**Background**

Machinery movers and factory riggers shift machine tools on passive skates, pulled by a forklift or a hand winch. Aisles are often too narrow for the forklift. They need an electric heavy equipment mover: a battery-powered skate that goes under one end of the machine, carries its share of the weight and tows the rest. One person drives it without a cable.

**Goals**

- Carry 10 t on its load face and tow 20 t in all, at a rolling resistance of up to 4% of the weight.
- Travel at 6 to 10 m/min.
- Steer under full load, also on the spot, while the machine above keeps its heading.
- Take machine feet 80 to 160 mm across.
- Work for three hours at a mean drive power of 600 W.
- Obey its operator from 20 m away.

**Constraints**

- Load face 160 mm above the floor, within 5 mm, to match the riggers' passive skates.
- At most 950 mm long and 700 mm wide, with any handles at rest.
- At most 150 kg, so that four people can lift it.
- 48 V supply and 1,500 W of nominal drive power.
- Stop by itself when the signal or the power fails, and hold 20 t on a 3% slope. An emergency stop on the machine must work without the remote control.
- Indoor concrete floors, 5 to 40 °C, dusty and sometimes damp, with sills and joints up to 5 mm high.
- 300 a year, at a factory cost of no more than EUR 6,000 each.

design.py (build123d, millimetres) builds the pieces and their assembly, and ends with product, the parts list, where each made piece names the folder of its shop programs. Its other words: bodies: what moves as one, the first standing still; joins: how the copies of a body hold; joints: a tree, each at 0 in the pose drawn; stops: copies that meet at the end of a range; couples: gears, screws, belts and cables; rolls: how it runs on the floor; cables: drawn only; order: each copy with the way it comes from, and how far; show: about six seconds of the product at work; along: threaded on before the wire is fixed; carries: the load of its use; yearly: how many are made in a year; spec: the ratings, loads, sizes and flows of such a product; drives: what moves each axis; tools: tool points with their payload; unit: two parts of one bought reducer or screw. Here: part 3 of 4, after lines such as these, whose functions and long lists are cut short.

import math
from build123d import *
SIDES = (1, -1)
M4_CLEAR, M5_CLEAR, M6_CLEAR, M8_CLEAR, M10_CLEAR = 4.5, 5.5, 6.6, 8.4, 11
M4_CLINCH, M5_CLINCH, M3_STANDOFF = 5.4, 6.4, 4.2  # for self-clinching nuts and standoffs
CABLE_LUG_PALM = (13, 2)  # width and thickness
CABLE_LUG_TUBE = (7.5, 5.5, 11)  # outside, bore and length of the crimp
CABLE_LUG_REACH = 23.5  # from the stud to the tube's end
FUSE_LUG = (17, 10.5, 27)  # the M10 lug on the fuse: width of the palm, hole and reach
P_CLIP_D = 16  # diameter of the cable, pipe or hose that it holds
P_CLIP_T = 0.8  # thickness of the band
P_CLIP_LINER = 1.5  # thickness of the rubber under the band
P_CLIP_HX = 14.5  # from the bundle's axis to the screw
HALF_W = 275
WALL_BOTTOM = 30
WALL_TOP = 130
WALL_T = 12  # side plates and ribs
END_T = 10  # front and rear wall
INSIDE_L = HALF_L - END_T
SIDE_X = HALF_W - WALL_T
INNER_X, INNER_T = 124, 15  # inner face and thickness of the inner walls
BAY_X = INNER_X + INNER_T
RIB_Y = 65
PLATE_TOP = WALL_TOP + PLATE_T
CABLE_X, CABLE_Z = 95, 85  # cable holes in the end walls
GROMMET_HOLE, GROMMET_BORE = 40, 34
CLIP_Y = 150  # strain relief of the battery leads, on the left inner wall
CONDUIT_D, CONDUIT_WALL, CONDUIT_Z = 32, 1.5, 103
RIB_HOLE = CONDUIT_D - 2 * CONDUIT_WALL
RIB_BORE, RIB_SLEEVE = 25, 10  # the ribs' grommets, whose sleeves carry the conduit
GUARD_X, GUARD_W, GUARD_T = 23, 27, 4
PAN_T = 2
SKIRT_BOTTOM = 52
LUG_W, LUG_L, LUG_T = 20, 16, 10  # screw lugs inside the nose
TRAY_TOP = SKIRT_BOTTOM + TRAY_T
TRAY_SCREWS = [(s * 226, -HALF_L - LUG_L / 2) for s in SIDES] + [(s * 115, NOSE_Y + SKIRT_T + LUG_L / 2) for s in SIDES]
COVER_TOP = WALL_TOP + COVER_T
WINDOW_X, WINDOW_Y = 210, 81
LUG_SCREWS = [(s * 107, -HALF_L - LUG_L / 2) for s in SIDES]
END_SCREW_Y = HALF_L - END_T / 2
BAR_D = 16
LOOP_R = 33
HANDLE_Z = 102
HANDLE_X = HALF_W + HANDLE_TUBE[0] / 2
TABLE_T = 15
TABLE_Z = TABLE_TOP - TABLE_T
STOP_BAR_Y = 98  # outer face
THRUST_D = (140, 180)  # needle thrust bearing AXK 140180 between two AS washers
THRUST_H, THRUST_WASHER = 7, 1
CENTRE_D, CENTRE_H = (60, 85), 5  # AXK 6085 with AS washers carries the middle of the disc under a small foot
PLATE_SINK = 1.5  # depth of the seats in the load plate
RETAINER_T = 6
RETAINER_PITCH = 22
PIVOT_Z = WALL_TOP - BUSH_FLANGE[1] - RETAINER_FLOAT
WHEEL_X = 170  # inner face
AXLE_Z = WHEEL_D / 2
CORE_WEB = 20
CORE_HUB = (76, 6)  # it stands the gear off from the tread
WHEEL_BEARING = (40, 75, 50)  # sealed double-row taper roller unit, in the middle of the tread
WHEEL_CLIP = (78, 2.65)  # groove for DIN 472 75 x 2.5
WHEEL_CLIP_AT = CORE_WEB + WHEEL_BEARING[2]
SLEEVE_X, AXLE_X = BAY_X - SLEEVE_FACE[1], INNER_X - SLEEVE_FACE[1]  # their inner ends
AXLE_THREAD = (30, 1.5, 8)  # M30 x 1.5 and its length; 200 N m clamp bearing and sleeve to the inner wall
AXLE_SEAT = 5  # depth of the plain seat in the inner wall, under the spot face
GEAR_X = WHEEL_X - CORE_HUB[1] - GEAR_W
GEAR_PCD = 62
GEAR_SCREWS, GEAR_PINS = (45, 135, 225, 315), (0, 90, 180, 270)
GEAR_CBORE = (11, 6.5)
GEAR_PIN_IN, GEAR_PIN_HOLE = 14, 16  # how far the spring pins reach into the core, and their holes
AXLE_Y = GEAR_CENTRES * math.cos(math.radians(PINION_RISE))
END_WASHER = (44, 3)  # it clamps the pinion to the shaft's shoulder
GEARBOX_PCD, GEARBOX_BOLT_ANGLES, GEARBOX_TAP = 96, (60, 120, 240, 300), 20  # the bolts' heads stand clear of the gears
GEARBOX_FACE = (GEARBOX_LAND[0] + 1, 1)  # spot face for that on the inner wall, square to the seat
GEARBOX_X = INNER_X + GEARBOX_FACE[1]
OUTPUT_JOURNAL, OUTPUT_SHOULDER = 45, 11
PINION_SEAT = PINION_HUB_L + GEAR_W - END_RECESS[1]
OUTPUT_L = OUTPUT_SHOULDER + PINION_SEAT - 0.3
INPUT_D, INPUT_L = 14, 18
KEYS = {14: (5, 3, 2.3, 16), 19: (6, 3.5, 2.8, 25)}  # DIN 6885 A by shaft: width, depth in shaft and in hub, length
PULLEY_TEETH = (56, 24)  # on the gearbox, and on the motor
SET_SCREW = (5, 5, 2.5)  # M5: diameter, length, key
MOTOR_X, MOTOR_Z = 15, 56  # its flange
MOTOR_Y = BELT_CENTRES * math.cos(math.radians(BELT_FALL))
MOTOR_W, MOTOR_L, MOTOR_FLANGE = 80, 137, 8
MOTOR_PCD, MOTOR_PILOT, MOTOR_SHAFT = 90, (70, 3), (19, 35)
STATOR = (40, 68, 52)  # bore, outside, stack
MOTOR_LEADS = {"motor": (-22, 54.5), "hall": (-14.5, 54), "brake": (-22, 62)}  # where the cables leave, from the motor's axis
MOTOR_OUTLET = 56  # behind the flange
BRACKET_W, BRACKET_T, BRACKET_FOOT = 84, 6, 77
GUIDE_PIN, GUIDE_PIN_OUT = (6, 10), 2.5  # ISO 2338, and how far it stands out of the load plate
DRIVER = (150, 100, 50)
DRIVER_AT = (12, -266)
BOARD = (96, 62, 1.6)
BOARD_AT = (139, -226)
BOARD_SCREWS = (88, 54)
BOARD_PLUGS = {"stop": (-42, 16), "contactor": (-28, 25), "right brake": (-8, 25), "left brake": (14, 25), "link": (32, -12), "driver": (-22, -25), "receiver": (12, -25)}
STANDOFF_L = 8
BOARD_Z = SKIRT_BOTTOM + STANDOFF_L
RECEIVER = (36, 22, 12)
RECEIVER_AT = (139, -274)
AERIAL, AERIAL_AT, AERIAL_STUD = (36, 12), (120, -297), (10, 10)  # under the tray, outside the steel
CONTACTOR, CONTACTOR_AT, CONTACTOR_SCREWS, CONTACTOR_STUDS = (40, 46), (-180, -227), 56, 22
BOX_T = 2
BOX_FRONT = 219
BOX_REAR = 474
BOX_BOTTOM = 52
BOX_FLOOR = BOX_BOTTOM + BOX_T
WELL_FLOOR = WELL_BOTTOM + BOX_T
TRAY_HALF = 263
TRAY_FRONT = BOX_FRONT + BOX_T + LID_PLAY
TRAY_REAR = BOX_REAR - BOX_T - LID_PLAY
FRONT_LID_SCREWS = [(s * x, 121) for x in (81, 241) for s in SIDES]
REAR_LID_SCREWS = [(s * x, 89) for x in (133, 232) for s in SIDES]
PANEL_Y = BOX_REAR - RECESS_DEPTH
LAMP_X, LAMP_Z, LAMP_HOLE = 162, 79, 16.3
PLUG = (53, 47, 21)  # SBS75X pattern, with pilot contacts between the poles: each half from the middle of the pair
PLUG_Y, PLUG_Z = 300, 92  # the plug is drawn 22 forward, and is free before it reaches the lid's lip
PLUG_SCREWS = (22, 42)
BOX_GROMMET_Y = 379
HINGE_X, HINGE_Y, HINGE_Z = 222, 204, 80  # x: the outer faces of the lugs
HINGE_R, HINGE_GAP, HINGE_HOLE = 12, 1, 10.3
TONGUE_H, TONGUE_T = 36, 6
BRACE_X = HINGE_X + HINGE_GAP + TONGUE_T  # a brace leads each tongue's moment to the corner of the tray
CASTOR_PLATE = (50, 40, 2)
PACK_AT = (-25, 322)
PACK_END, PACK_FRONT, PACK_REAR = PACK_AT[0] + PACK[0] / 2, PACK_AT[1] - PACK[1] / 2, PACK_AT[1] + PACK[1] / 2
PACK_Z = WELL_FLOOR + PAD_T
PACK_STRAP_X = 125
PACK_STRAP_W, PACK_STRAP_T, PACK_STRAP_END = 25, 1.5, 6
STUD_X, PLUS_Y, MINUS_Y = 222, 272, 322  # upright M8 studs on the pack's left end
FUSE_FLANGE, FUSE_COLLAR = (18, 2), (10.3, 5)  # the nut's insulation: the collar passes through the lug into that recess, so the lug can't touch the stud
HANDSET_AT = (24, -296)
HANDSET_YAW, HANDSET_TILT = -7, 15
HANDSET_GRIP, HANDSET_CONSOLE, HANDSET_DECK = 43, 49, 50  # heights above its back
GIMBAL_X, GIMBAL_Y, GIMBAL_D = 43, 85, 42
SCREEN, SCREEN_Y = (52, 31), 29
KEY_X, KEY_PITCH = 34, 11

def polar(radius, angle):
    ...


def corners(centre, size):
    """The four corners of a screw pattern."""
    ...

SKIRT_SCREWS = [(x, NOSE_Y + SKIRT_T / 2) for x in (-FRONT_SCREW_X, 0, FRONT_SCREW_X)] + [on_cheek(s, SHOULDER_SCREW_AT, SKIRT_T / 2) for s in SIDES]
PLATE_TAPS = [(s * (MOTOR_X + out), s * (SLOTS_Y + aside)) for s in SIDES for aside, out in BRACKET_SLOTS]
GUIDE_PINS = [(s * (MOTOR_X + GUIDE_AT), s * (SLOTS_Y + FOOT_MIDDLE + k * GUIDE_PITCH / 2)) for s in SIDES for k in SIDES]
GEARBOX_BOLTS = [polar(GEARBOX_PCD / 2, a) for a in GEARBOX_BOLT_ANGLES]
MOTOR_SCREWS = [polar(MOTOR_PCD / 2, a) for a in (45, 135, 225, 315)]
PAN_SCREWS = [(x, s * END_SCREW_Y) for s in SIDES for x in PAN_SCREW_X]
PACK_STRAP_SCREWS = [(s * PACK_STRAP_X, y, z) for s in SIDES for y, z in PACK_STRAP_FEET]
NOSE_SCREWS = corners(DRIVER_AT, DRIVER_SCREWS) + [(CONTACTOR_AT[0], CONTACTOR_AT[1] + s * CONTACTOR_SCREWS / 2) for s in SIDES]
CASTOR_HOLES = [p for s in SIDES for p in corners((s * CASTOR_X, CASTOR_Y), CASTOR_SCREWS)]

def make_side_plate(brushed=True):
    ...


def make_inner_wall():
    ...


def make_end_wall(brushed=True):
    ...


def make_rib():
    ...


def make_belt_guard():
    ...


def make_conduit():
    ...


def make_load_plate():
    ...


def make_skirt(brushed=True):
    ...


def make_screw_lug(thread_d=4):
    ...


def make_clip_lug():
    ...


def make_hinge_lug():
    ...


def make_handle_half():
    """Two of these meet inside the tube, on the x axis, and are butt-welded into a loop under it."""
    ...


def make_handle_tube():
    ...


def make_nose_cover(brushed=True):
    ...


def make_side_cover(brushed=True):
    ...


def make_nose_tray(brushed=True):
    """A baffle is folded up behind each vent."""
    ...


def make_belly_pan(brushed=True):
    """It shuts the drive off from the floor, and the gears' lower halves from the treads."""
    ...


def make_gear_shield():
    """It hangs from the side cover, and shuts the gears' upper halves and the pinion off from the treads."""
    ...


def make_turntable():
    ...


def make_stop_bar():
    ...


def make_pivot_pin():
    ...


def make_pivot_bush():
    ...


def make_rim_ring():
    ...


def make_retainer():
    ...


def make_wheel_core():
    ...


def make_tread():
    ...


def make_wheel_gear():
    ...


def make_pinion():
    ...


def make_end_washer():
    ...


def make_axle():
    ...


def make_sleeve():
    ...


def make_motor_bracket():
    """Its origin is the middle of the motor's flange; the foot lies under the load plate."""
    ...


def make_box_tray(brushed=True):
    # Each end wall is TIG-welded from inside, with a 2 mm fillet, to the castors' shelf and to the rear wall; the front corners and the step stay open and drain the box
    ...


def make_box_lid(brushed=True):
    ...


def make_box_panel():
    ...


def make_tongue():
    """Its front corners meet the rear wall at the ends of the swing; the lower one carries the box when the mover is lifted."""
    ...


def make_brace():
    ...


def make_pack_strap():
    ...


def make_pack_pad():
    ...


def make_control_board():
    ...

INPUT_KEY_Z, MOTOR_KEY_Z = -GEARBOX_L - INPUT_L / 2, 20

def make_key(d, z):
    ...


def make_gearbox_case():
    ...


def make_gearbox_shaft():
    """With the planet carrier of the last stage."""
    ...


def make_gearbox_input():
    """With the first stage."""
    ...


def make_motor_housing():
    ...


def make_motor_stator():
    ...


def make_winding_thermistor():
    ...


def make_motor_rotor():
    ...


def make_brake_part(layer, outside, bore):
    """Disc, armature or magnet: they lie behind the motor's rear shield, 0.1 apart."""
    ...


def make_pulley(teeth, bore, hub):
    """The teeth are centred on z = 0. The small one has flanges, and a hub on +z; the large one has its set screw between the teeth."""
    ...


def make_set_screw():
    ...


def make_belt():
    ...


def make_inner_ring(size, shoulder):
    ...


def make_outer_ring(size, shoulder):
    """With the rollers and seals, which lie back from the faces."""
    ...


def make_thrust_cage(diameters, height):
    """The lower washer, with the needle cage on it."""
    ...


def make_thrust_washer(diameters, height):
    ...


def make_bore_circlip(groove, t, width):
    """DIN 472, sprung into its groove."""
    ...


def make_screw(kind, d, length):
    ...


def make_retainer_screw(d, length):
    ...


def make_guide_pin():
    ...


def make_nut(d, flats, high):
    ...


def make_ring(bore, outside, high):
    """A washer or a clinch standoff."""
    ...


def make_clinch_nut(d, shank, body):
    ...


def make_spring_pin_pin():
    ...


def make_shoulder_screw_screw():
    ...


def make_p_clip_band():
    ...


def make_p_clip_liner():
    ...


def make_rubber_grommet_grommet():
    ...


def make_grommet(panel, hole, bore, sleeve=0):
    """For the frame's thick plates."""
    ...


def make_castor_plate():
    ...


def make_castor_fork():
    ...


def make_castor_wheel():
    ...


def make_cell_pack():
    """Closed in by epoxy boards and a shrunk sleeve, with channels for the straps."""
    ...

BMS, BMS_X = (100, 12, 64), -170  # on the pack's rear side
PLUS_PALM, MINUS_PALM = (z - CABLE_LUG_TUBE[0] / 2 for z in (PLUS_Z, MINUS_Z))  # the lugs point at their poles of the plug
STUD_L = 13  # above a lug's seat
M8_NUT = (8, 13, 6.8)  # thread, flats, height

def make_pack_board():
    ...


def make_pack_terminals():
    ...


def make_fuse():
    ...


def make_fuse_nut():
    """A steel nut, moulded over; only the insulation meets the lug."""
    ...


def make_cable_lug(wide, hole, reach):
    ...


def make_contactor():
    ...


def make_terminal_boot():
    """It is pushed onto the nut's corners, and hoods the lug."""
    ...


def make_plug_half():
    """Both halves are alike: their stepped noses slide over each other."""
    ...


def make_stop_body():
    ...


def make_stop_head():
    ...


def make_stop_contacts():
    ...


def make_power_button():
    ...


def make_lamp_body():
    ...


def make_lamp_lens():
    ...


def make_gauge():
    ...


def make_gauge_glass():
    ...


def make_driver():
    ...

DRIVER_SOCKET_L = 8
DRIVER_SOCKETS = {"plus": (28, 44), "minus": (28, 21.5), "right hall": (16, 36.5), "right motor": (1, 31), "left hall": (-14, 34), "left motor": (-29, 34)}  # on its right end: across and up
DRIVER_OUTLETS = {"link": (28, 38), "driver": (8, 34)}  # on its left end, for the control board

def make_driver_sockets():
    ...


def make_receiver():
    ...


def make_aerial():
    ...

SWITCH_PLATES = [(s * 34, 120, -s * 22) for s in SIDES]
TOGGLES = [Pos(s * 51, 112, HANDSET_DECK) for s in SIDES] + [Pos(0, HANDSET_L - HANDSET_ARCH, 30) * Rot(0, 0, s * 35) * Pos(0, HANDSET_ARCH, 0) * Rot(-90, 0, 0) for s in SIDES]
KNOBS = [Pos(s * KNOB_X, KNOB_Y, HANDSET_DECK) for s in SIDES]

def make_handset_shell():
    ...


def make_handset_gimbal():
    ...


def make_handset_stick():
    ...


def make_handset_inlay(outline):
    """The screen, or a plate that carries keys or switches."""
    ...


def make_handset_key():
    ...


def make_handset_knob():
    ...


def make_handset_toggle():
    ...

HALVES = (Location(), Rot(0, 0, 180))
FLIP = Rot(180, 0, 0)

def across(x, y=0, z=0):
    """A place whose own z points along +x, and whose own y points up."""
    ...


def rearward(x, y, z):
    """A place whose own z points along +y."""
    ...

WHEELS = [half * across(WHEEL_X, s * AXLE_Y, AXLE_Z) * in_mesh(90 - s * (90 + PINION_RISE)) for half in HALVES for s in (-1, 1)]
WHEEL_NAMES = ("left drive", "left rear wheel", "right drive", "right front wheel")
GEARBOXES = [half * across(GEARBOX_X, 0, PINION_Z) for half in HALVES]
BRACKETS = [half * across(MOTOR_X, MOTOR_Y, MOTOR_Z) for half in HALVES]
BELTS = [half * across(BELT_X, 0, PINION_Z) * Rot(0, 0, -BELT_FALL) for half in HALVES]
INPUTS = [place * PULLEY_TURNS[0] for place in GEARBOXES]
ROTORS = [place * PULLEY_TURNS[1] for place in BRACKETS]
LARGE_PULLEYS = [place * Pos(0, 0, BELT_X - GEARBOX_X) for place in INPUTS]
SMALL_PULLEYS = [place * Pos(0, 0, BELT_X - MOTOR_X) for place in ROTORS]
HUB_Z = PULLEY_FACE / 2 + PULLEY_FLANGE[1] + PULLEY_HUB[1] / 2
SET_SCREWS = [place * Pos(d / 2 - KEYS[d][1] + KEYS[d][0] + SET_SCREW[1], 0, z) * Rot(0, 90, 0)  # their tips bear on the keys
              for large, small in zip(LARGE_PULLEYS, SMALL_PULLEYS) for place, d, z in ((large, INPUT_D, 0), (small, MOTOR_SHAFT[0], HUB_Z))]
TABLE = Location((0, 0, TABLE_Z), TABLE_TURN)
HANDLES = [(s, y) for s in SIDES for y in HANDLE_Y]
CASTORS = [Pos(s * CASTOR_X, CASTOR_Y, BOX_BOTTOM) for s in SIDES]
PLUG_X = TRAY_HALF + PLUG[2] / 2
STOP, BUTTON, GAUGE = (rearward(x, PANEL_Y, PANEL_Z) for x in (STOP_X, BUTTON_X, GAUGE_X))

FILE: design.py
LAMPS = [rearward(s * LAMP_X, BOX_REAR, LAMP_Z) for s in SIDES]
HANDSET = Pos(*HANDSET_AT, COVER_TOP) * Rot(0, 0, HANDSET_YAW) * Rot(HANDSET_TILT, 0, 0)
CLIP_LUG = (INNER_X - LUG_L / 2, CLIP_Y, CABLE_Z + P_CLIP_D / 2 + P_CLIP_LINER + P_CLIP_T)
CLIP = Pos(CLIP_LUG) * FLIP * Pos(-P_CLIP_HX, 0, 0)
CABLE_LUGS = [Location((STUD_X, PLUS_Y, PLUS_PALM), 90), Location((STUD_X, MINUS_Y, MINUS_PALM), 90), *[Pos(CONTACTOR_AT[0], CONTACTOR_AT[1] + s * CONTACTOR_STUDS / 2, TRAY_TOP + CONTACTOR[1]) for s in SIDES]]
CLIP_TOP = 2 * P_CLIP_T + 0.2
COVER_SCREWS = SKIRT_SCREWS + LUG_SCREWS + corners((0, 0), (2 * WINDOW_X, 2 * END_SCREW_Y))

if __name__ == "__main__":
    side_plate, inner_wall, end_wall, rib = make_side_plate(), make_inner_wall(), make_end_wall(), make_rib()
    screw_lug, hinge_lug, handle_half, handle_tube, side_cover = make_screw_lug(), make_hinge_lug(), make_handle_half(), make_handle_tube(), make_side_cover()
    belt_guard, gear_shield = make_belt_guard(), make_gear_shield()
    core, tread, wheel_gear, axle, sleeve, bracket = make_wheel_core(), make_tread(), make_wheel_gear(), make_axle(), make_sleeve(), make_motor_bracket()
    pinion, end_washer, stop_bar, tongue, brace, pack_strap = make_pinion(), make_end_washer(), make_stop_bar(), make_tongue(), make_brace(), make_pack_strap()
    case, shaft, gearbox_input, input_key = make_gearbox_case(), make_gearbox_shaft(), make_gearbox_input(), make_key(INPUT_D, INPUT_KEY_Z)
    housing, stator, rotor, motor_key = make_motor_housing(), make_motor_stator(), make_motor_rotor(), make_key(MOTOR_SHAFT[0], MOTOR_KEY_Z)
    disc, armature, magnet = make_brake_part(0, 60, MOTOR_SHAFT[0]), make_brake_part(1, 66, 24), make_brake_part(2, STATOR[1], 24)
    large_pulley, small_pulley, set_screw, belt = make_pulley(PULLEY_TEETH[0], INPUT_D, 0), make_pulley(PULLEY_TEETH[1], MOTOR_SHAFT[0], HUB_Z), make_set_screw(), make_belt()
    wheel_inner, wheel_outer, wheel_clip = make_inner_ring(WHEEL_BEARING, 54), make_outer_ring(WHEEL_BEARING, 54), make_bore_circlip(WHEEL_CLIP[0], 2.5, 6.6)
    m3x6, m4x6, m4x8, m4x10, m4x25, m5x6, m6x14 = (make_screw("button", *size) for size in ((3, 6), (4, 6), (4, 8), (4, 10), (4, 25), (5, 6), (6, 14)))
    m6x14_cap, m6x30, m10x30 = (make_screw("cap", *size) for size in ((6, 14), (6, 30), (10, 30)))
    m8_nut, m6_washer, spring_pin, standoff = make_nut(*M8_NUT), make_ring(6.4, 12, 1.6), make_spring_pin_pin(), make_ring(3, M3_STANDOFF, STANDOFF_L)
    retainer_screw, guide_pin, thermistor = make_retainer_screw(6, 16), make_guide_pin(), make_winding_thermistor()
    cable_lug, terminal_boot = make_cable_lug(CABLE_LUG_PALM[0], M8_CLEAR, CABLE_LUG_REACH), make_terminal_boot()
    m4_clinch, m5_clinch = make_clinch_nut(4, M4_CLINCH, 7.9), make_clinch_nut(5, M5_CLINCH, 8.7)
    shoulder_screw, wall_grommet, rib_grommet = make_shoulder_screw_screw(), make_grommet(END_T, GROMMET_HOLE, GROMMET_BORE), make_grommet(WALL_T, RIB_HOLE, RIB_BORE, RIB_SLEEVE)
    castor_plate, castor_fork, castor_wheel, plug_half = make_castor_plate(), make_castor_fork(), make_castor_wheel(), make_plug_half()
    lamp_body, lamp_lens, lamp_nut = make_lamp_body(), make_lamp_lens(), make_nut(16, 19, 2.5)
    gimbal, stick, toggle, handset_key, knob = make_handset_gimbal(), make_handset_stick(), make_handset_toggle(), make_handset_key(), make_handset_knob()
    screen = make_handset_inlay([(x * SCREEN[0] / 2, y * SCREEN[1] / 2) for x, y in ((-1, -1), (1, -1), (1, 1), (-1, 1))])
    keypad = make_handset_inlay([(-6, -17), (6, -17), (6, 17), (-6, 17)])
    badge = make_handset_inlay([(-7, -15), (7, -15), (15, -8), (15, 15), (-15, 15), (-15, -8)])
    switch_plate = make_handset_inlay([(-13, -5), (13, -5), (13, 5), (-13, 5)])

    assembly = Compound(children=[
        Pos(0, 0, WALL_TOP) * make_load_plate(),  # Load plate-1
        *[half * across(INNER_X) * inner_wall for half in HALVES],  # Inner wall

        *[half * Location(Plane.XZ.offset(RIB_Y - WALL_T / 2)) * rib for half in HALVES],  # Rib
        *[half * Pos(GUARD_X, 0, 0) * belt_guard for half in HALVES],  # Belt guard
        *[half * Location(Plane.XZ.offset(INSIDE_L)) * end_wall for half in HALVES],  # End wall
        *[half * across(SIDE_X) * side_plate for half in HALVES],  # Side plate
        Location(CLIP_LUG, -90) * make_clip_lug(),  # Clip lug-1
        Location() * make_skirt(),  # Skirt-1
        *[Pos(*p, WALL_TOP - LUG_T) * screw_lug for p in LUG_SCREWS],  # Screw lug
        *[Location((*p, TRAY_TOP), turn) * screw_lug for p, turn in zip(TRAY_SCREWS, (0, 0, 180, 180))],  # Screw lug
        *[across(s * (HINGE_X - WALL_T / 2) - WALL_T / 2, HINGE_Y, HINGE_Z) * hinge_lug for s in SIDES],  # Hinge lug
        *[across(s * HANDLE_X, y, HANDLE_Z) * Rot(0, turn, 0) * handle_half for s, y in HANDLES for turn in (180, 0)],  # Handle half
        *[rearward(s * HANDLE_X, y, HANDLE_Z) * handle_tube for s, y in HANDLES],  # Handle tube
        Pos(0, 0, WALL_TOP) * make_nose_cover(),  # Nose cover-1
        *[half * Pos(0, 0, WALL_TOP) * side_cover for half in HALVES],  # Side cover
        *[half * gear_shield for half in HALVES],  # Gear shield
        *[Pos(*p, COVER_TOP) * m4x8 for p in COVER_SCREWS],  # Cover screw
        TABLE * make_turntable(),  # Turntable-1
        *[TABLE * Rot(0, 0, turn) * Pos(0, STOP_BAR_Y, TABLE_T) * Rot(90, 0, 0) * stop_bar for turn in (0, 90, 180, 270)],  # Stop bar
        TABLE * Pos(0, 0, PIVOT_Z - TABLE_Z) * make_pivot_pin(),  # Pivot pin-1
        Pos(0, 0, WALL_TOP) * make_pivot_bush(),  # Pivot bush-1
        TABLE * Pos(0, 0, PIVOT_Z - TABLE_Z - RETAINER_T) * make_retainer(),  # Retainer-1
        *[TABLE * Pos(s * RETAINER_PITCH / 2, 0, PIVOT_Z - TABLE_Z - RETAINER_T) * FLIP * retainer_screw for s in SIDES],  # Retainer screw
        Pos(0, 0, PLATE_TOP - PLATE_SINK) * make_thrust_cage(THRUST_D, THRUST_H),  # Thrust bearing cage-1
        Pos(0, 0, PLATE_TOP - PLATE_SINK) * make_thrust_washer(THRUST_D, THRUST_H),  # Thrust bearing washer-1
        Pos(0, 0, PLATE_TOP - PLATE_SINK) * make_thrust_cage(CENTRE_D, CENTRE_H),  # Centre bearing cage-1
        Pos(0, 0, PLATE_TOP - PLATE_SINK) * make_thrust_washer(CENTRE_D, CENTRE_H),  # Centre bearing washer-1
        Pos(0, 0, PLATE_TOP - PLATE_SINK) * make_rim_ring(),  # Rim ring-1
        *[place * core for place in WHEELS],  # Wheel core
        *[place * tread for place in WHEELS],  # Tread
        *[place * Pos(0, 0, GEAR_X - WHEEL_X) * wheel_gear for place in WHEELS],  # Wheel gear
        *[place * Pos(*polar(GEAR_PCD / 2, a), GEAR_X - WHEEL_X + GEAR_CBORE[1]) * FLIP * m6x30 for place in WHEELS for a in GEAR_SCREWS],  # Gear screw
        *[place * Pos(*polar(GEAR_PCD / 2, a), GEAR_PIN_IN - CORE_HUB[1]) * spring_pin for place in WHEELS for a in GEAR_PINS],  # Spring pin
        *[place * Pos(0, 0, CORE_WEB) * wheel_outer for place in WHEELS],  # Wheel bearing outer
        *[place * Pos(0, 0, CORE_WEB) * wheel_inner for place in WHEELS],  # Wheel bearing inner
        *[place * Pos(0, 0, WHEEL_CLIP_AT) * wheel_clip for place in WHEELS],  # Wheel circlip
        *[place * Pos(0, 0, SLEEVE_X - WHEEL_X) * sleeve for place in WHEELS],  # Sleeve
        *[place * Pos(0, 0, AXLE_X - WHEEL_X) * axle for place in WHEELS],  # Axle
        *[place * case for place in GEARBOXES],  # Gearbox case
        *[place * shaft for place in GEARBOXES],  # Gearbox shaft
        *[place * gearbox_input for place in INPUTS],  # Gearbox input
        *[place * input_key for place in INPUTS],  # Gearbox key
        *[place * Pos(*p, BAY_X - GEARBOX_X) * m10x30 for place in GEARBOXES for p in GEARBOX_BOLTS],  # Gearbox bolt
        *[place * Pos(0, 0, OUTPUT_SHOULDER) * pinion for place in GEARBOXES],  # Pinion
        *[place * Pos(0, 0, OUTPUT_SHOULDER + PINION_SEAT) * end_washer for place in GEARBOXES],  # End washer
        *[place * Pos(0, 0, OUTPUT_SHOULDER + PINION_SEAT + END_WASHER[1]) * m6x14 for place in GEARBOXES],  # Pinion screw
        *[place * housing for place in BRACKETS],  # Motor housing
        *[place * stator for place in BRACKETS],  # Motor stator
        *[place * thermistor for place in BRACKETS],  # Winding thermistor
        *[place * rotor for place in ROTORS],  # Motor rotor
        *[place * motor_key for place in ROTORS],  # Key
        *[place * magnet for place in BRACKETS],  # Brake magnet
        *[place * armature for place in BRACKETS],  # Brake armature
        *[place * disc for place in ROTORS],  # Brake disc
        *[place * bracket for place in BRACKETS],  # Motor bracket
        *[Pos(*p, WALL_TOP - GUIDE_PIN_OUT) * guide_pin for p in GUIDE_PINS],  # Guide pin
        *[place * Pos(*p, -MOTOR_FLANGE) * FLIP * m6x14_cap for place in BRACKETS for p in MOTOR_SCREWS],  # Motor screw
        *[Pos(*p, WALL_TOP - BRACKET_T) * FLIP * m6_washer for p in PLATE_TAPS],  # Bracket washer
        *[Pos(*p, WALL_TOP - BRACKET_T - 1.6) * FLIP * m6x14_cap for p in PLATE_TAPS],  # Bracket screw
        *[place * large_pulley for place in LARGE_PULLEYS],  # Gearbox pulley
        *[place * small_pulley for place in SMALL_PULLEYS],  # Motor pulley
        *[place * set_screw for place in SET_SCREWS],  # Pulley set screw
        *[place * belt for place in BELTS],  # Belt
        Location() * make_belly_pan(),  # Belly pan-1
        *[Pos(*p, WALL_BOTTOM - PAN_T) * FLIP * m4x8 for p in PAN_SCREWS],  # Pan screw
        *[half * Location(Plane.XZ.offset(INSIDE_L)) * Pos(-CABLE_X, CABLE_Z) * wall_grommet for half in HALVES],  # Wall grommet
        *[half * Location(Plane.XZ.offset(RIB_Y - WALL_T / 2)) * Pos(0, CONDUIT_Z) * rib_grommet for half in HALVES],  # Rib grommet
        rearward(0, 0, CONDUIT_Z) * make_conduit(),  # Conduit-1
        CLIP * make_p_clip_band(),  # P-clip band-1
        CLIP * make_p_clip_liner(),  # P-clip liner-1
        CLIP * Pos(P_CLIP_HX, 0, CLIP_TOP) * make_ring(5.3, 10, 1),  # Clip washer-1
        CLIP * Pos(P_CLIP_HX, 0, CLIP_TOP + 1) * make_screw("cap", 5, 12),  # Clip screw-1
        Pos(0, 0, SKIRT_BOTTOM) * make_nose_tray(),  # Nose tray-1
        *[Pos(*p, SKIRT_BOTTOM) * FLIP * m4x10 for p in TRAY_SCREWS],  # Tray screw
        *[Pos(*p, SKIRT_BOTTOM) * FLIP * m4_clinch for p in NOSE_SCREWS],  # Nose clinch nut
        Pos(*DRIVER_AT, TRAY_TOP) * make_driver(),  # Driver-1
        Pos(*DRIVER_AT, TRAY_TOP) * make_driver_sockets(),  # Driver sockets-1
        *[Pos(*p, TRAY_TOP + 3) * m4x8 for p in NOSE_SCREWS],  # Driver screw
        Pos(*CONTACTOR_AT, TRAY_TOP) * make_contactor(),  # Contactor-1
        *[Pos(*p, SKIRT_BOTTOM) * standoff for p in corners(BOARD_AT, BOARD_SCREWS)],  # Standoff
        Pos(*BOARD_AT, BOARD_Z) * make_control_board(),  # Control board-1
        *[Pos(*p, BOARD_Z + BOARD[2]) * m3x6 for p in corners(BOARD_AT, BOARD_SCREWS)],  # Board screw
        Pos(*RECEIVER_AT, TRAY_TOP) * make_receiver(),  # Receiver-1
        Pos(*AERIAL_AT, SKIRT_BOTTOM) * make_aerial(),  # Aerial-1
        Pos(*AERIAL_AT, TRAY_TOP) * make_nut(AERIAL_STUD[0], 16, 5),  # Aerial nut-1
        Location() * make_box_tray(),  # Box tray-1
        Location() * make_box_panel(),  # Box panel-1
        Location() * make_box_lid(),  # Box lid-1
        *[across(s * (HINGE_X + HINGE_GAP + TONGUE_T / 2) - TONGUE_T / 2, HINGE_Y, HINGE_Z) * tongue for s in SIDES],  # Tongue
        *[rearward(s * (BRACE_X + TRAY_HALF) / 2, TRAY_FRONT - TONGUE_T, HINGE_Z) * brace for s in SIDES],  # Brace
        *[across(s * HINGE_X, HINGE_Y, HINGE_Z) * Rot(0, 90 - 90 * s, 0) * shoulder_screw for s in SIDES],  # Hinge screw
        *[Pos(x, y, z - BOX_T) * FLIP * m4_clinch for x, y, z in PACK_STRAP_SCREWS],  # Box clinch nut
        *[rearward(x, TRAY_FRONT + BOX_T, z) * m4_clinch for x, z in FRONT_LID_SCREWS],  # Box clinch nut
        *[rearward(x, TRAY_REAR - BOX_T, z) * FLIP * m4_clinch for x, z in REAR_LID_SCREWS],  # Box clinch nut
        *[across(TRAY_HALF - BOX_T, PLUG_Y + y, PLUG_Z) * FLIP * m4_clinch for y in PLUG_SCREWS],  # Box clinch nut
        *[Pos(*p, BOX_FLOOR) * m5_clinch for p in CASTOR_HOLES],  # Castor clinch nut
        *[rearward(x, BOX_FRONT, z) * FLIP * m4x8 for x, z in FRONT_LID_SCREWS],  # Lid screw
        *[rearward(x, BOX_REAR, z) * m4x8 for x, z in REAR_LID_SCREWS],  # Lid screw
        *[place * castor_plate for place in CASTORS],  # Castor plate
        *[place * castor_fork for place in CASTORS],  # Castor fork
        *[place * castor_wheel for place in CASTORS],  # Castor wheel
        *[Pos(*p, BOX_BOTTOM - CASTOR_PLATE[2]) * FLIP * m5x6 for p in CASTOR_HOLES],  # Castor screw
        Pos(*PACK_AT, WELL_FLOOR) * make_pack_pad(),  # Pack pad-1
        Pos(*PACK_AT, PACK_Z) * make_cell_pack(),  # Cell pack-1
        Pos(*PACK_AT, PACK_Z) * make_pack_board(),  # Pack management board-1
        Location() * make_pack_terminals(),  # Pack terminals-1
        *[Pos(s * PACK_STRAP_X, 0, 0) * pack_strap for s in SIDES],  # Pack strap
        *[Pos(x, y, z + PACK_STRAP_T) * m4x6 for x, y, z in PACK_STRAP_SCREWS],  # Strap screw
        Pos(STUD_X, PLUS_Y, PLUS_PALM) * make_fuse(),  # Fuse-1
        CABLE_LUGS[0] * make_cable_lug(*FUSE_LUG),  # Fuse lug-1
        *[place * cable_lug for place in CABLE_LUGS[1:]],  # Cable lug
        CABLE_LUGS[0] * Pos(0, 0, CABLE_LUG_PALM[1]) * make_fuse_nut(),  # Fuse nut-1
        *[place * Pos(0, 0, CABLE_LUG_PALM[1]) * m8_nut for place in CABLE_LUGS[1:]],  # Terminal nut
        *[place * terminal_boot for place in CABLE_LUGS[2:]],  # Terminal boot
        across(PLUG_X, PLUG_Y, PLUG_Z) * plug_half,  # Power socket-1
        across(PLUG_X, PLUG_Y, PLUG_Z) * Rot(0, 180, 0) * plug_half,  # Power plug-1
        *[across(TRAY_HALF + PLUG[2], PLUG_Y + y, PLUG_Z) * m4x25 for y in PLUG_SCREWS],  # Plug screw
        across(TRAY_HALF, BOX_GROMMET_Y, PLUG_Z) * make_rubber_grommet_grommet(),  # Box grommet-1
        STOP * make_stop_body(),  # Stop button body-1
        STOP * make_stop_head(),  # Stop button head-1
        STOP * Pos(0, 0, -BOX_T) * FLIP * make_nut(22, 27, 6),  # Stop button nut-1
        STOP * make_stop_contacts(),  # Stop button contacts-1
        BUTTON * make_power_button(),  # Power button-1
        BUTTON * Pos(0, 0, -BOX_T) * FLIP * make_nut(16, 18, 3),  # Power button nut-1
        GAUGE * make_gauge(),  # Battery gauge-1
        GAUGE * make_gauge_glass(),  # Battery gauge glass-1
        *[place * lamp_body for place in LAMPS],  # Tail lamp
        *[place * lamp_lens for place in LAMPS],  # Tail lamp lens
        *[place * Pos(0, 0, -BOX_T) * FLIP * lamp_nut for place in LAMPS],  # Tail lamp nut
        HANDSET * make_handset_shell(),  # Handset shell-1
        *[HANDSET * Pos(s * GIMBAL_X, GIMBAL_Y, HANDSET_DECK - 4) * gimbal for s in SIDES],  # Handset gimbal
        *[HANDSET * Pos(s * GIMBAL_X, GIMBAL_Y, HANDSET_DECK + 0.5) * stick for s in SIDES],  # Handset stick
        HANDSET * Pos(0, SCREEN_Y, HANDSET_CONSOLE) * screen,  # Handset screen-1
        *[HANDSET * Pos(s * KEY_X, SCREEN_Y, HANDSET_CONSOLE) * keypad for s in SIDES],  # Handset keypad
        *[HANDSET * Pos(s * KEY_X, SCREEN_Y + k * KEY_PITCH, HANDSET_CONSOLE + 0.6) * handset_key for s in SIDES for k in (-1, 0, 1)],  # Handset key
        HANDSET * Pos(0, GIMBAL_Y + 17, HANDSET_DECK) * badge,  # Handset centre plate-1
        *[HANDSET * Location((x, y, HANDSET_DECK), turn) * switch_plate for x, y, turn in SWITCH_PLATES],  # Handset switch plate
        *[HANDSET * place * knob for place in KNOBS],  # Handset knob
        *[HANDSET * place * toggle for place in TOGGLES],  # Handset toggle
    ])


# ---------------------------------------------------------------- Product
def copies(name, count, first=1):
    return [f"{name}-{k}" for k in range(first, first + count)]


def of_unit(name, unit, each):
    """The copies that belong to one wheel, drive or handle."""
    return copies(name, each, (unit - 1) * each + 1)


def cable(d, finish, body, *way):
    """A cable along corner points, bent round them at a little over three diameters. A body's name among them holds for the points after it."""
    marks = []
    for item in way:
        if isinstance(item, str):
            body = item
        else:
            marks.append((body, Vector(item)))
    ways = [(b[1] - a[1]).normalized() for a, b in zip(marks, marks[1:])]
    through = [(*marks[0], ways[0])]
    for (body, corner), before, after in zip(marks[1:], ways, ways[1:]):
        back = 3.12 * d * math.tan(math.radians(before.get_angle(after) / 2))
        through += [(body, corner - before * back, before), (body, corner + after * back, after)]
    through.append((*marks[-1], ways[-1]))
    through = [a for a, b in zip(through, through[1:]) if (b[1] - a[1]).length > 1.5] + through[-1:]
    return {"d": d, "finish": finish, "through": [[body, [round(v, 2) for v in at], [round(v, 4) for v in to]] for body, at, to in through]}


def driver_socket(name):
    return DRIVER_AT[0] - DRIVER[0] / 2 - DRIVER_SOCKET_L, DRIVER_AT[1] + DRIVER_SOCKETS[name][0], TRAY_TOP + DRIVER_SOCKETS[name][1]


def board_plug(name, z=BOARD_Z + BOARD[2]):
    return BOARD_AT[0] + BOARD_PLUGS[name][0], BOARD_AT[1] + BOARD_PLUGS[name][1], z


def lug_end(n):
    return tuple((CABLE_LUGS[n] * Pos(CABLE_LUG_REACH if n else FUSE_LUG[2], 0, CABLE_LUG_TUBE[0] / 2)).position)


# Each cable's place in the conduit and in the front wall's grommet (across and up from the middle), and the lanes in which it lies in the belt guards (y and z).
IN_CONDUIT = {"plus": (-6, -4.5), "minus": (2.5, -3), "left motor": (-4.5, 4), "left hall": (6, 6), "stop": (9.5, -2), "left brake": (2, 9.5)}
IN_FRONT_WALL = {"plus": (-12.5, -2), "minus": (1, 0.5), "left motor": (-10, 7), "left hall": (-0.5, 7), "right motor": (-5.5, -10.5), "right hall": (8, 4.5), "left brake": (-5, 13), "stop": (4, 13.5), "right brake": (9, 10.5)}
IN_LEFT_GUARD = {"plus": (110, 113), "minus": (102, 103), "stop": (89, 115)}
IN_RIGHT_GUARD = {"plus": (-93, 107), "minus": (-100, 101), "left motor": (-93, 116), "left hall": (-98, 122), "stop": (-111, 104), "left brake": (-90, 125)}
FAN = 1.8  # the bundle is wider in its bend than in the wall
NOSE_LANES = {"right brake": -205, "stop": -211, "left brake": -217}
GUARD_MIDDLE = GUARD_X + GUARD_W / 2


def to_front_wall(name, y, z):
    across_by, up = IN_FRONT_WALL[name]
    return [(FAN * across_by - CABLE_X, y, z), (across_by - CABLE_X, 12 - INSIDE_L, CABLE_Z + up)]


def through_ribs(name, y):
    """From a lane behind the rear rib, through the conduit and the right belt's guard, to the front wall."""
    x, z = IN_CONDUIT[name][0], CONDUIT_Z + IN_CONDUIT[name][1]
    lane_y, lane_z = IN_RIGHT_GUARD[name]
    return [(x, y, z), (x, lane_y, z), (-GUARD_MIDDLE, lane_y, lane_z), *to_front_wall(name, lane_y, lane_z)]


def from_clip(name, aside, up):
    """From the clip through the left belt's guard, and on to the front wall."""
    y, z = IN_LEFT_GUARD[name]
    return [(CLIP.position.X + aside, y, CABLE_Z + up), (60, y, z), (GUARD_MIDDLE, y, z), *through_ribs(name, y)]


def in_nose(name, y):
    return IN_FRONT_WALL[name][0] - CABLE_X, y, CABLE_Z + IN_FRONT_WALL[name][1]


def into_driver(name):
    return [in_nose(name, driver_socket(name)[1]), driver_socket(name)]


def onto_board(name):
    corner = in_nose(name, NOSE_LANES[name])
    x, y, _ = board_plug(name)
    return [corner, *([(x - 30, *corner[1:])] if y != corner[1] else []), board_plug(name, corner[2]), board_plug(name)]


def motor_cables(side, name):
    cables = []
    for lead, d, finish, end in (("motor", 9, "orange rubber", into_driver), ("hall", 5, "grey plastic", into_driver), ("brake", 5, "black rubber", onto_board)):
        y, z = side * (MOTOR_Y + MOTOR_LEADS[lead][0]), MOTOR_Z + MOTOR_LEADS[lead][1]
        way = through_ribs(f"{name} {lead}", y) if side > 0 else to_front_wall(f"{name} {lead}", y, z)
        cables.append(cable(d, finish, "frame", (side * (MOTOR_X - MOTOR_OUTLET), y, z), *way, *end(f"{name} {lead}")))
    return cables


def board_cable(d, name):
    y, z = DRIVER_AT[1] + DRIVER_OUTLETS[name][0], TRAY_TOP + DRIVER_OUTLETS[name][1]
    start = (DRIVER_AT[0] + DRIVER[0] / 2 + DRIVER_SOCKET_L, y, z)
    return cable(d, "grey plastic", "frame", start, board_plug(name, z), board_plug(name))


def receiver_lead(offset, colour):
    x, y, z = board_plug("receiver")
    return cable(1.4, f"{colour} plastic", "frame", (x + offset, RECEIVER_AT[1], TRAY_TOP + RECEIVER[2]), (x + offset, RECEIVER_AT[1], 80), (x + offset, y, 80), (x + offset, y, z))


def pair(*way):
    """Plus and minus of a small load in the box, one above the other."""
    return [cable(1.8, f"{colour} plastic", "box", *[(x, y, z + rise) for x, y, z in way]) for colour, rise in (("red", 1), ("black", -1))]


PLUG_FRONT, PLUG_BACK = PLUG_Y - PLUG[0] + 8, PLUG_Y + PLUG[0] - 8
GAP_Y, TURN_Y = BOX_FRONT - 5.5, BOX_GROMMET_Y + 3
BMS_END, LOOM_Y, STOP_LEAD_Y = PACK_AT[0] + BMS_X + BMS[0] / 2, PACK_REAR + 7, PANEL_Y - 42
AERIAL_SOCKET = (RECEIVER_AT[0] + 6 - RECEIVER[0] / 2, RECEIVER_AT[1])
YELLOW, GREY, BLACK = "#f5a800 paint", "#6b6c72 paint", "#151313 paint"
GEARBOX = "two-stage steel planetary gearbox 50:1, 112 x 84, spline 8 x 32 x 38, 330 N m rated, 800 N m peak, taper roller output bearings for 25 kN"
MOTOR = "brushless servo motor frame 80, 48 V 750 W 3000 rpm, 2.4 N m rated, 7.2 N m peak, class F, with Hall sensors, winding thermistor NTC 100k and spring brake 3.2 N m 48 V 12 W"
RADIO = "radio handset 2.4 GHz, two sticks, with screen and cells"
BATTERY = "lithium battery pack 48 V 60 Ah, 13S12P 21700, insulated and wrapped, with management and protection board, thermistors, switch input and outlets fused at 2 A"
CASTOR = "swivel castor, top plate 50 x 40, 40 x 18 polyurethane, 25 kg"
P_CLIP = "P-clip 16 mm, band 12 wide, rubber-lined steel, M5"
E_STOP = "low-profile emergency stop button 22 mm, 30 mm head 19 high, twist release, 2 NC, 48 V 3 A"
DRIVE_UNIT = "two-channel brushless motor driver 48 V, 2 x 60 A peak, 80 A from the battery, I2t limit and stall cut-out, enable input, overvoltage trip at 58 V, fused 48 V outlet, aluminium case"
LAMP = "LED tail lamp 16 mm, 48 V 1 W"
POWER_BUTTON = "latching on-off switch with a flat steel button, M16 barrel, 48 V 3 A"
GAUGE_UNIT = "snap-in battery gauge 48 V with LCD, cut-out 52 x 22"
DOUBLE_ROW = "sealed double-row taper roller wheel bearing 40 x 75 x 50, preset, 150 kN static"
THRUST = "needle thrust bearing AXK 140180 with AS washers, 140 x 180 x 7, 900 kN static"
CENTRE_THRUST = "needle thrust bearing AXK 6085 with AS washers, 60 x 85 x 5, 234 kN static"


def made(folder, material, finish, **more):
    return {"folder": folder, "material": material, "finish": finish, **more}


def bought(name, material, finish, grams, **more):
    return {"bought": name, "material": material, "finish": finish, "grams": grams, **more}


def thread(male, d, pitch, start, end, at=(0, 0)):
    return [{"male": male, "d": d, "pitch": pitch, "from": [*at, start], "to": [*at, end]}]


def set_screw_hole(bore, z):
    start = bore / 2 + KEYS[bore][2]
    return [{"male": False, "d": SET_SCREW[0], "pitch": 0.8, "from": [start, 0, z], "to": [start + SET_SCREW[1], 0, z]}]


def put(names, way=None, travel=None, **more):
    step = {"put": [names] if isinstance(names, str) else names, **more}
    return {**step, "from": list(way), "travel": travel} if way else step


ABOVE, BELOW, AHEAD, BEHIND, LEFT, RIGHT = (0, 0, 1), (0, 0, -1), (0, -1, 0), (0, 1, 0), (1, 0, 0), (-1, 0, 0)
OUTWARD, INWARD = {1: LEFT, 2: RIGHT}, {1: RIGHT, 2: LEFT}  # by drive


def handle_steps(n):
    front, rear = of_unit("Handle half", n, 2)
    return [{"group": f"handle {n}", "steps": [put(f"Handle tube-{n}"), put(front, AHEAD, 50), put(rear, BEHIND, 50)]}, put(f"@handle {n}", OUTWARD[(n + 1) // 2], 30)]


def wheel_steps(n):
    drive = (n + 1) // 2
    out, back = OUTWARD[drive], INWARD[drive]
    away = [0, 10 if WHEELS[n - 1].position.Y > 0 else -10, 0]
    return [
        {"group": f"wheel {n}", "steps": [
            put(f"Wheel core-{n}"), put(f"Tread-{n}", in_place="poured"), put(f"Wheel gear-{n}", back, 30), put(of_unit("Spring pin", n, 4), back, 45), put(of_unit("Gear screw", n, 4), back, 45),
            put(f"Sleeve-{n}", out, 130), put([f"Wheel bearing outer-{n}", f"Wheel bearing inner-{n}"], out, 90), put(f"Wheel circlip-{n}", out, 25)]},
        put(f"@wheel {n}", path=[list(out), away, [0, 0, -140]]),  # its sleeve settles on the spot face
        put(f"Axle-{n}", out, 180),  # the handle is swung up meanwhile
    ]


def set_screw_step(n):
    return put(f"Pulley set screw-{n}", [round(v, 4) for v in Plane(SET_SCREWS[n - 1]).z_dir], 45)


def gearbox_steps(n):
    out, down = OUTWARD[n], [0, 0, -130]
    from_bay = [[60 * out[0], 0, 0], down]  # the wheels are not in yet
    return [
        {"group": f"gearbox {n}", "steps": [put([f"Gearbox {part}-{n}" for part in ("case", "shaft", "input", "key")]), put(f"Gearbox pulley-{n}", INWARD[n], 25), set_screw_step(2 * n - 1)]},
        put(f"@gearbox {n}", path=[[-(OUTPUT_SHOULDER + GEARBOX_FACE[1]) * out[0], 0, 0], [0, 0, -14], [-PINION_SEAT * out[0], 0, 0], down]),  # it passes under the turntable's retainer
        put(of_unit("Gearbox bolt", n, 4), path=from_bay), *[put(f"{name}-{n}", path=from_bay) for name in ("Pinion", "End washer", "Pinion screw")],
    ]


def motor_steps(n):
    unit = [f"{name}-{n}" for name in ("Motor housing", "Motor stator", "Winding thermistor", "Motor rotor", "Key", "Brake magnet", "Brake armature", "Brake disc")]
    return [
        {"group": f"motor {n}", "steps": [put(unit), put(f"Motor bracket-{n}", OUTWARD[n], 40), put(of_unit("Motor screw", n, 4), INWARD[n], 150), put(f"Motor pulley-{n}", OUTWARD[n], 35), set_screw_step(2 * n)]},
        put(f"@motor {n}", BELOW, 130),  # with the bracket slid in, the belt's loose end is laid over the small pulley; the bracket is then drawn back along its pins and screwed tight
        put(of_unit("Bracket washer", n, 3), BELOW, 130), put(of_unit("Bracket screw", n, 3), BELOW, 130),
    ]


def hinge(name, on, at, axis, **more):
    return {"name": name, "type": "hinge", "on": on, "moves": name, "at": list(at), "axis": list(axis), **more}


DRIVES = ((1, "left"), (2, "right"))
HANDLE_NAMES = ("left front handle", "left rear handle", "right front handle", "right rear handle")
HANDLE_IN = math.degrees(math.asin((HANDLE_X - HALF_W - BAR_D / 2) / (2 * LOOP_R)))
HANDLE_OVER = 180 + math.degrees(math.atan2(HANDLE_X - HALF_W, WALL_TOP - HANDLE_Z) - math.asin(BAR_D / 2 / math.hypot(HANDLE_X - HALF_W, WALL_TOP - HANDLE_Z)))
HANDSET_COPIES = ["Handset shell-1", "Handset screen-1", "Handset centre plate-1", *copies("Handset key", 6), *copies("Handset toggle", 4),
                  *[c for name in ("gimbal", "stick", "keypad", "switch plate", "knob") for c in copies(f"Handset {name}", 2)]]

product = {
    "name": "Electric heavy equipment mover, 20 t towing, 10 t on the turntable",
    "yearly": 300,
    "pieces": {
        "Load plate": made("load_plate", "structural steel S460", YELLOW),
        "Inner wall": made("inner_wall", "structural steel S355", YELLOW,
                           threads=[t for s in SIDES for t in thread(False, *AXLE_THREAD[:2], 0, SLEEVE_X - INNER_X - AXLE_SEAT, (s * AXLE_Y, AXLE_Z))]),
        "Rib": made("rib", "structural steel S355", YELLOW),
        "Belt guard": made("belt_guard", "mild steel S235", YELLOW),
        "Conduit": made("conduit", "mild steel S235", "zinc steel"),
        "End wall": made("end_wall", "structural steel S355", YELLOW),
        "Side plate": made("side_plate", "structural steel S355", YELLOW),
        "Clip lug": made("clip_lug", "structural steel S355", YELLOW),

        "Skirt": made("skirt", "mild steel S235", YELLOW),
        "Screw lug": made("screw_lug", "structural steel S355", YELLOW),
        "Hinge lug": made("hinge_lug", "structural steel S355", YELLOW),
        "Handle half": made("handle_half", "mild steel S235", YELLOW),
        "Handle tube": made("handle_tube", "mild steel S235", YELLOW),
        "Nose cover": made("nose_cover", "stainless steel 304", "blackened steel"),
        "Side cover": made("side_cover", "stainless steel 304", "blackened steel"),
        "Gear shield": made("gear_shield", "stainless steel 304", "blackened steel"),
        "Nose tray": made("nose_tray", "steel DC01", BLACK),
        "Belly pan": made("belly_pan", "galvanised steel DX51D", "zinc steel"),
        "Turntable": made("turntable", "structural steel S460", BLACK),
        "Stop bar": made("stop_bar", "structural steel S355", BLACK),
        "Pivot pin": made("pivot_pin", "structural steel S355", BLACK),
        "Pivot bush": made("pivot_bush", "phosphor bronze", "bronze"),
        "Rim ring": made("rim_ring", "phosphor bronze", "bronze"),
        "Retainer": made("retainer", "mild steel S235", "zinc steel"),
        "Wheel core": made("wheel_core", "steel C45", "blackened steel"),
        "Tread": made("tread", "TPU", "#d2aa14 plastic"),
        "Wheel gear": made("wheel_gear", "case-hardening steel 16MnCr5", "blackened steel"),
        "Pinion": made("pinion", "case-hardening steel 16MnCr5", "blackened steel"),
        "End washer": made("end_washer", "mild steel S235", "zinc steel"),
        "Axle": made("axle", "alloy steel 42CrMo4", "blackened steel", threads=thread(True, *AXLE_THREAD[:2], 0, AXLE_THREAD[2])),
        "Sleeve": made("sleeve", "structural steel S355", "zinc steel"),
        "Motor bracket": made("motor_bracket", "mild steel S235", "zinc steel"),
        "Box tray": made("box_tray", "steel DC01", GREY),
        "Box panel": made("box_panel", "steel DC01", GREY),
        "Box lid": made("box_lid", "steel DC01", GREY),
        "Tongue": made("tongue", "mild steel S235", GREY),
        "Brace": made("brace", "mild steel S235", GREY),
        "Pack strap": made("pack_strap", "galvanised steel DX51D", "zinc steel"),
        "Pack pad": made("pack_pad", "rubber EPDM", "black rubber"),
        "Control board": made("control_board", "FR4", "green"),
        "Gearbox case": bought(GEARBOX, "steel", "grey paint", 3900, threads=[t for p in GEARBOX_BOLTS for t in thread(False, 10, 1.5, 0, 2 - GEARBOX_TAP, p)]),
        "Gearbox shaft": bought(GEARBOX, "steel", "steel", 1500, threads=thread(False, 6, 1, OUTPUT_L, OUTPUT_L - 16)),
        "Gearbox input": bought(GEARBOX, "steel", "steel", 400),
        "Gearbox key": bought(GEARBOX, "steel C45", "steel", 3),
        "Motor housing": bought(MOTOR, "aluminium", "black paint", 850),
        "Motor stator": bought(MOTOR, "electrical steel and copper", "copper", 1100),
        "Winding thermistor": bought(MOTOR, "epoxy", "black plastic", 0.2),
        "Motor rotor": bought(MOTOR, "steel and magnets", "steel", 720),
        "Key": bought(MOTOR, "steel C45", "steel", 7),
        "Brake magnet": bought(MOTOR, "steel", "zinc steel", 500),
        "Brake armature": bought(MOTOR, "steel", "blackened steel", 90),
        "Brake disc": bought(MOTOR, "steel with linings", "dark grey plastic", 60),
        "Gearbox pulley": bought("timing pulley HTD 5M, 56 teeth, 15 mm belt, 19 wide, no hub, bore 14, keyway", "steel C45", "blackened steel", 840, threads=set_screw_hole(INPUT_D, 0)),
        "Motor pulley": bought("timing pulley HTD 5M, 24 teeth, 15 mm belt, flanged, bore 19, keyway", "steel C45", "blackened steel", 145, threads=set_screw_hole(MOTOR_SHAFT[0], HUB_Z)),
        "Belt": bought("timing belt round-tooth 5 mm, 15 wide, endless, 460 long, 92 teeth", "rubber", "black rubber", 23.4, flexible=True),
        "Wheel bearing outer": bought(DOUBLE_ROW, "bearing steel 100Cr6", "steel", 600),
        "Wheel bearing inner": bought(DOUBLE_ROW, "bearing steel 100Cr6", "steel", 340),
        "Thrust bearing cage": bought(THRUST, "bearing steel 100Cr6", "steel", 300),
        "Thrust bearing washer": bought(THRUST, "bearing steel 100Cr6", "steel", 80),
        "Centre bearing cage": bought(CENTRE_THRUST, "bearing steel 100Cr6", "steel", 55),
        "Centre bearing washer": bought(CENTRE_THRUST, "bearing steel 100Cr6", "steel", 22),
        "Wheel circlip": bought("bore circlip DIN 472 75 x 2.5, groove 78 x 2.65", "spring steel", "blackened spring steel", 19),
        "Spring pin": bought("slotted spring pin ISO 8752 8 x 30, heavy duty, 42.76 kN", "spring steel", "oiled spring steel", 6.7),
        "Gear screw": {"bought": "ISO4762 M6x30"},
        **{name: {"bought": "ISO4762 M6x14"} for name in ("Motor screw", "Bracket screw")},
        "Bracket washer": {"bought": "ISO7089 M6"},
        "Pulley set screw": {"bought": "ISO4026 M5x5"},
        "Retainer screw": {"bought": "ISO10642 M6x16"},
        "Guide pin": {"bought": "ISO2338 6x10"},
        "Gearbox bolt": {"bought": "ISO4762 M10x30"},
        "Pinion screw": {"bought": "ISO7380 M6x14"},
        "Terminal nut": {"bought": "ISO4032 M8"},
        "Aerial nut": {"bought": "ISO4035 M10x1"},
        **{name: {"bought": "ISO7380 M4x8", "finish": "stainless steel"} for name in ("Cover screw", "Lid screw", "Driver screw", "Pan screw")},
        "Strap screw": {"bought": "ISO7380 M4x6", "finish": "stainless steel"},
        "Clip screw": {"bought": "ISO4762 M5x12"},
        "Clip washer": {"bought": "ISO7089 M5"},
        "Tray screw": {"bought": "ISO7380 M4x10"},
        "Plug screw": {"bought": "ISO7380 M4x25"},
        "Castor screw": {"bought": "ISO7380 M5x6"},
        "Board screw": {"bought": "ISO7380 M3x6"},
        "Nose clinch nut": {"bought": "CLINCH M4"},
        "Box clinch nut": {"bought": "CLINCH M4"},
        "Castor clinch nut": {"bought": "CLINCH M5"},
        "Standoff": {"bought": "STANDOFF M3x8"},
        "Hinge screw": bought("shoulder screw 10 x 10, M8, ISO 7379, 12.9", "alloy steel 12.9", "blackened steel", 20.4, threads=thread(True, 8, 1.25, -2.8, -13)),
        "Wall grommet": bought("rubber grommet for a 40 mm hole, 40 x 34, 10 mm panel", "rubber", "black rubber", 9),
        "Rib grommet": bought("sleeved rubber grommet for a 29 mm hole, 29 x 25, 12 mm panel", "rubber", "black rubber", 7),
        "Box grommet": bought("rubber grommet for a 40 mm hole, 40 x 32, flange 44, 2 mm panel", "rubber", "black rubber", 5.25, flexible=True),
        "P-clip band": bought(P_CLIP, "zinc steel", "zinc steel", 6.8),
        "P-clip liner": bought(P_CLIP, "rubber", "black rubber", 1.7, flexible=True),
        "Castor plate": bought(CASTOR, "zinc steel", "zinc steel", 40),
        "Castor fork": bought(CASTOR, "zinc steel", "zinc steel", 45),
        "Castor wheel": bought(CASTOR, "polyurethane", "#f07818 plastic", 24),
        "Driver": bought(DRIVE_UNIT, "aluminium", "aluminium", 1200),
        "Driver sockets": bought(DRIVE_UNIT, "PA6", "black plastic", 60),
        "Receiver": bought("radio receiver 2.4 GHz, 5 V, with fail-safe and aerial socket", "ABS", "black plastic", 10),
        "Aerial": bought("puck aerial 2.4 GHz, 36 x 12, stud M10 x 1, with coaxial lead", "ABS", "black plastic", 20, threads=thread(True, AERIAL_STUD[0], 1, 0, AERIAL_STUD[1])),
        "Cell pack": bought(BATTERY, "lithium cells in PC holders and epoxy boards", "#2f6fb5 plastic", 12200),
        "Pack management board": bought(BATTERY, "aluminium", "red paint", 220),
        "Pack terminals": bought(BATTERY, "PBT-GF30", "black plastic", 110,
                                 threads=[t for y, z in ((PLUS_Y, PLUS_PALM), (MINUS_Y, MINUS_PALM)) for t in thread(True, 8, 1.25, z, z + STUD_L, (STUD_X, y))]),
        "Fuse": bought("battery terminal fuse 100 A 58 V, for an M8 stud", "ceramic", "grey plastic", 20),
        "Fuse nut": bought("insulating nut M8 for a battery terminal fuse, with flange and collar for an M10 lug", "PBT-GF30", "black plastic", 5,
                           threads=thread(False, 8, 1.25, FUSE_FLANGE[1], FUSE_FLANGE[1] + M8_NUT[2])),
        "Fuse lug": bought("bare ring terminal 16 mm2, M10", "copper, tinned", "tin", 6),
        "Terminal boot": bought("push-on terminal boot for an M8 nut and a 16 mm2 lug", "rubber", "red rubber", 3),
        "Cable lug": bought("bare ring terminal 16 mm2, M8", "copper, tinned", "tin", 4.5),
        "Contactor": bought("sealed DC contactor 100 A with a mirror contact, coil 48 V 6 W with a suppressor that clamps at 100 V or less", "PBT-GF30", "black plastic", 190,
                            threads=[t for s in SIDES for t in thread(True, 8, 1.25, CONTACTOR[1], CONTACTOR[1] + STUD_L, (0, s * CONTACTOR_STUDS / 2))]),
        **{name: bought("two-pole power connector pair with pilot contacts, SBS75X, 110 A, keyed, grey", "PC", "#8f918c plastic", 95) for name in ("Power socket", "Power plug")},
        "Stop button body": bought(E_STOP, "PA6", "black plastic", 14, threads=thread(True, 22, 1.5, -13, -0.5)),
        "Stop button head": bought(E_STOP, "PA6", "#d81e28 plastic", 9),
        "Stop button nut": bought(E_STOP, "PA6", "grey plastic", 4, threads=thread(False, 22, 1.5, 0, 6)),
        "Stop button contacts": bought(E_STOP, "PA6", "grey plastic", 28),
        "Power button": bought(POWER_BUTTON, "stainless steel 304", "stainless steel", 16, threads=thread(True, 16, 1, 0, -15)),
        "Power button nut": bought(POWER_BUTTON, "nickel brass", "nickel", 2.4, threads=thread(False, 16, 1, 0, 3)),
        "Battery gauge": bought(GAUGE_UNIT, "ABS", "black plastic", 20),
        "Battery gauge glass": bought(GAUGE_UNIT, "glass", "#62665f plastic", 2),
        "Tail lamp": bought(LAMP, "aluminium", "black paint", 14, threads=thread(True, 16, 1, 0, -16)),
        "Tail lamp lens": bought(LAMP, "PC", "chrome", 1),
        "Tail lamp nut": bought("thin panel nut M16x1, hexagon 19, 2.5 thick, brass", "brass", "nickel", 2.62, threads=thread(False, 16, 1, 0, 2.5)),
        "Handset shell": bought(RADIO, "ABS", "#e9ecee plastic", 380),
        "Handset gimbal": bought(RADIO, "ABS", "black plastic", 15),
        "Handset stick": bought(RADIO, "aluminium", "chrome", 2),
        "Handset screen": bought(RADIO, "glass", "#3a3a36 plastic", 8),
        "Handset keypad": bought(RADIO, "PC", "#2c4558 plastic", 1),
        "Handset key": bought(RADIO, "PC", "#55b4e6 plastic", 0.3),
        "Handset centre plate": bought(RADIO, "PC", "#30383c plastic", 1),
        "Handset switch plate": bought(RADIO, "PC", "#30383c plastic", 0.5),
        "Handset knob": bought(RADIO, "ABS", "black plastic", 1),
        "Handset toggle": bought(RADIO, "brass", "chrome", 1),
    },
    "bodies": {
        "frame": ["Load plate-1"],
        "turntable": ["Turntable-1", *copies("Stop bar", 4), "Pivot pin-1", "Retainer-1", *copies("Retainer screw", 2), "Thrust bearing washer-1", "Centre bearing washer-1"],
        **{name: [f"Wheel core-{n}", f"Tread-{n}", f"Wheel gear-{n}", f"Wheel circlip-{n}", *of_unit("Gear screw", n, 4), *of_unit("Spring pin", n, 4), f"Wheel bearing outer-{n}"] for n, name in enumerate(WHEEL_NAMES, 1)},
        **{f"{side} pinion": [f"Pinion-{n}", f"Gearbox shaft-{n}", f"End washer-{n}", f"Pinion screw-{n}"] for n, side in DRIVES},
        **{f"{side} input": [f"Gearbox input-{n}", f"Gearbox key-{n}", f"Gearbox pulley-{n}", f"Pulley set screw-{2 * n - 1}"] for n, side in DRIVES},
        **{f"{side} rotor": [f"Motor rotor-{n}", f"Brake disc-{n}", f"Key-{n}", f"Motor pulley-{n}", f"Pulley set screw-{2 * n}"] for n, side in DRIVES},
        **{name: of_unit("Handle half", n, 2) for n, name in enumerate(HANDLE_NAMES, 1)},
        "box": ["Box tray-1", "Box panel-1", "Box lid-1", *copies("Tongue", 2), *copies("Brace", 2), *copies("Box clinch nut", 14), *copies("Castor clinch nut", 8), *copies("Lid screw", 8), *copies("Castor plate", 2),
                *copies("Castor screw", 8), "Pack pad-1", "Cell pack-1", "Pack management board-1", "Pack terminals-1", *copies("Pack strap", 2), *copies("Strap screw", 4), "Fuse-1", "Fuse lug-1", "Fuse nut-1", "Cable lug-1", "Terminal nut-1",
                "Power socket-1", "Power plug-1", *copies("Plug screw", 2), "Box grommet-1", "Stop button body-1", "Stop button nut-1", "Stop button contacts-1", "Power button-1", "Power button nut-1",
                "Battery gauge-1", "Battery gauge glass-1", *copies("Tail lamp", 2), *copies("Tail lamp lens", 2), *copies("Tail lamp nut", 2)],
        "stop button": ["Stop button head-1"],
        **{f"{side} castor swivel": [f"Castor fork-{n}"] for n, side in DRIVES},
        **{f"{side} castor wheel": [f"Castor wheel-{n}"] for n, side in DRIVES},
    },
    "joins": [
        # MAG welds. Inner walls and ribs are welded from their outer sides and through the tabs, so that no bead lies under a gearbox.
        *[[f"{name}-{n}", "Load plate-1", "weld"] for name in ("Inner wall", "Rib", "End wall") for n in (1, 2)],
        *[[f"{a}-{m}", f"{b}-{n}", "weld"] for a, b in (("Rib", "Inner wall"), ("End wall", "Inner wall"), ("Side plate", "End wall")) for m in (1, 2) for n in (1, 2)],
        ["Belt guard-1", "Rib-2", "weld"],
        ["Belt guard-2", "Rib-1", "weld"],
        ["Clip lug-1", "Inner wall-1", "weld"],
        ["Skirt-1", "End wall-1", "weld"],
        *[[lug, "End wall-1", "weld"] for lug in copies("Screw lug", 4)],
        *[[lug, "Skirt-1", "weld"] for lug in copies("Screw lug", 2, 5)],
        *[[lug, "End wall-2", "weld"] for lug in copies("Hinge lug", 2)],
        *[[f"Handle tube-{n}", f"Side plate-{(n + 1) // 2}", "weld"] for n in range(1, 5)],
        *[[*of_unit("Handle half", n, 2), "weld"] for n in range(1, 5)],
        ["Pivot pin-1", "Turntable-1", "weld"],  # the bead fills its groove and is milled flush with the journal, 640 mm2: about 40 MPa at the rated pull, and 120 at the peak
        *[[bar, "Turntable-1", "weld"] for bar in copies("Stop bar", 4)],
        *[[f"Gear shield-{n}", f"Side cover-{n}", "weld"] for n in (1, 2)],  # spot welds, with a flat electrode on the cover's face
        *[[piece, "Box tray-1", "weld"] for piece in ("Box panel-1", *copies("Tongue", 2), *copies("Brace", 2))],
        *[[f"Brace-{n}", f"Tongue-{n}", "weld"] for n in (1, 2)],
        *[[piece, "Load plate-1", "press"] for piece in ("Pivot bush-1", *copies("Guide pin", 4))],
        *[[f"Terminal boot-{n}", f"Terminal nut-{n + 1}", "press"] for n in (1, 2)],
        *[[f"Tread-{n}", f"Wheel core-{n}", "overmould"] for n in range(1, 5)],  # on the grooved, knurled and primed rim
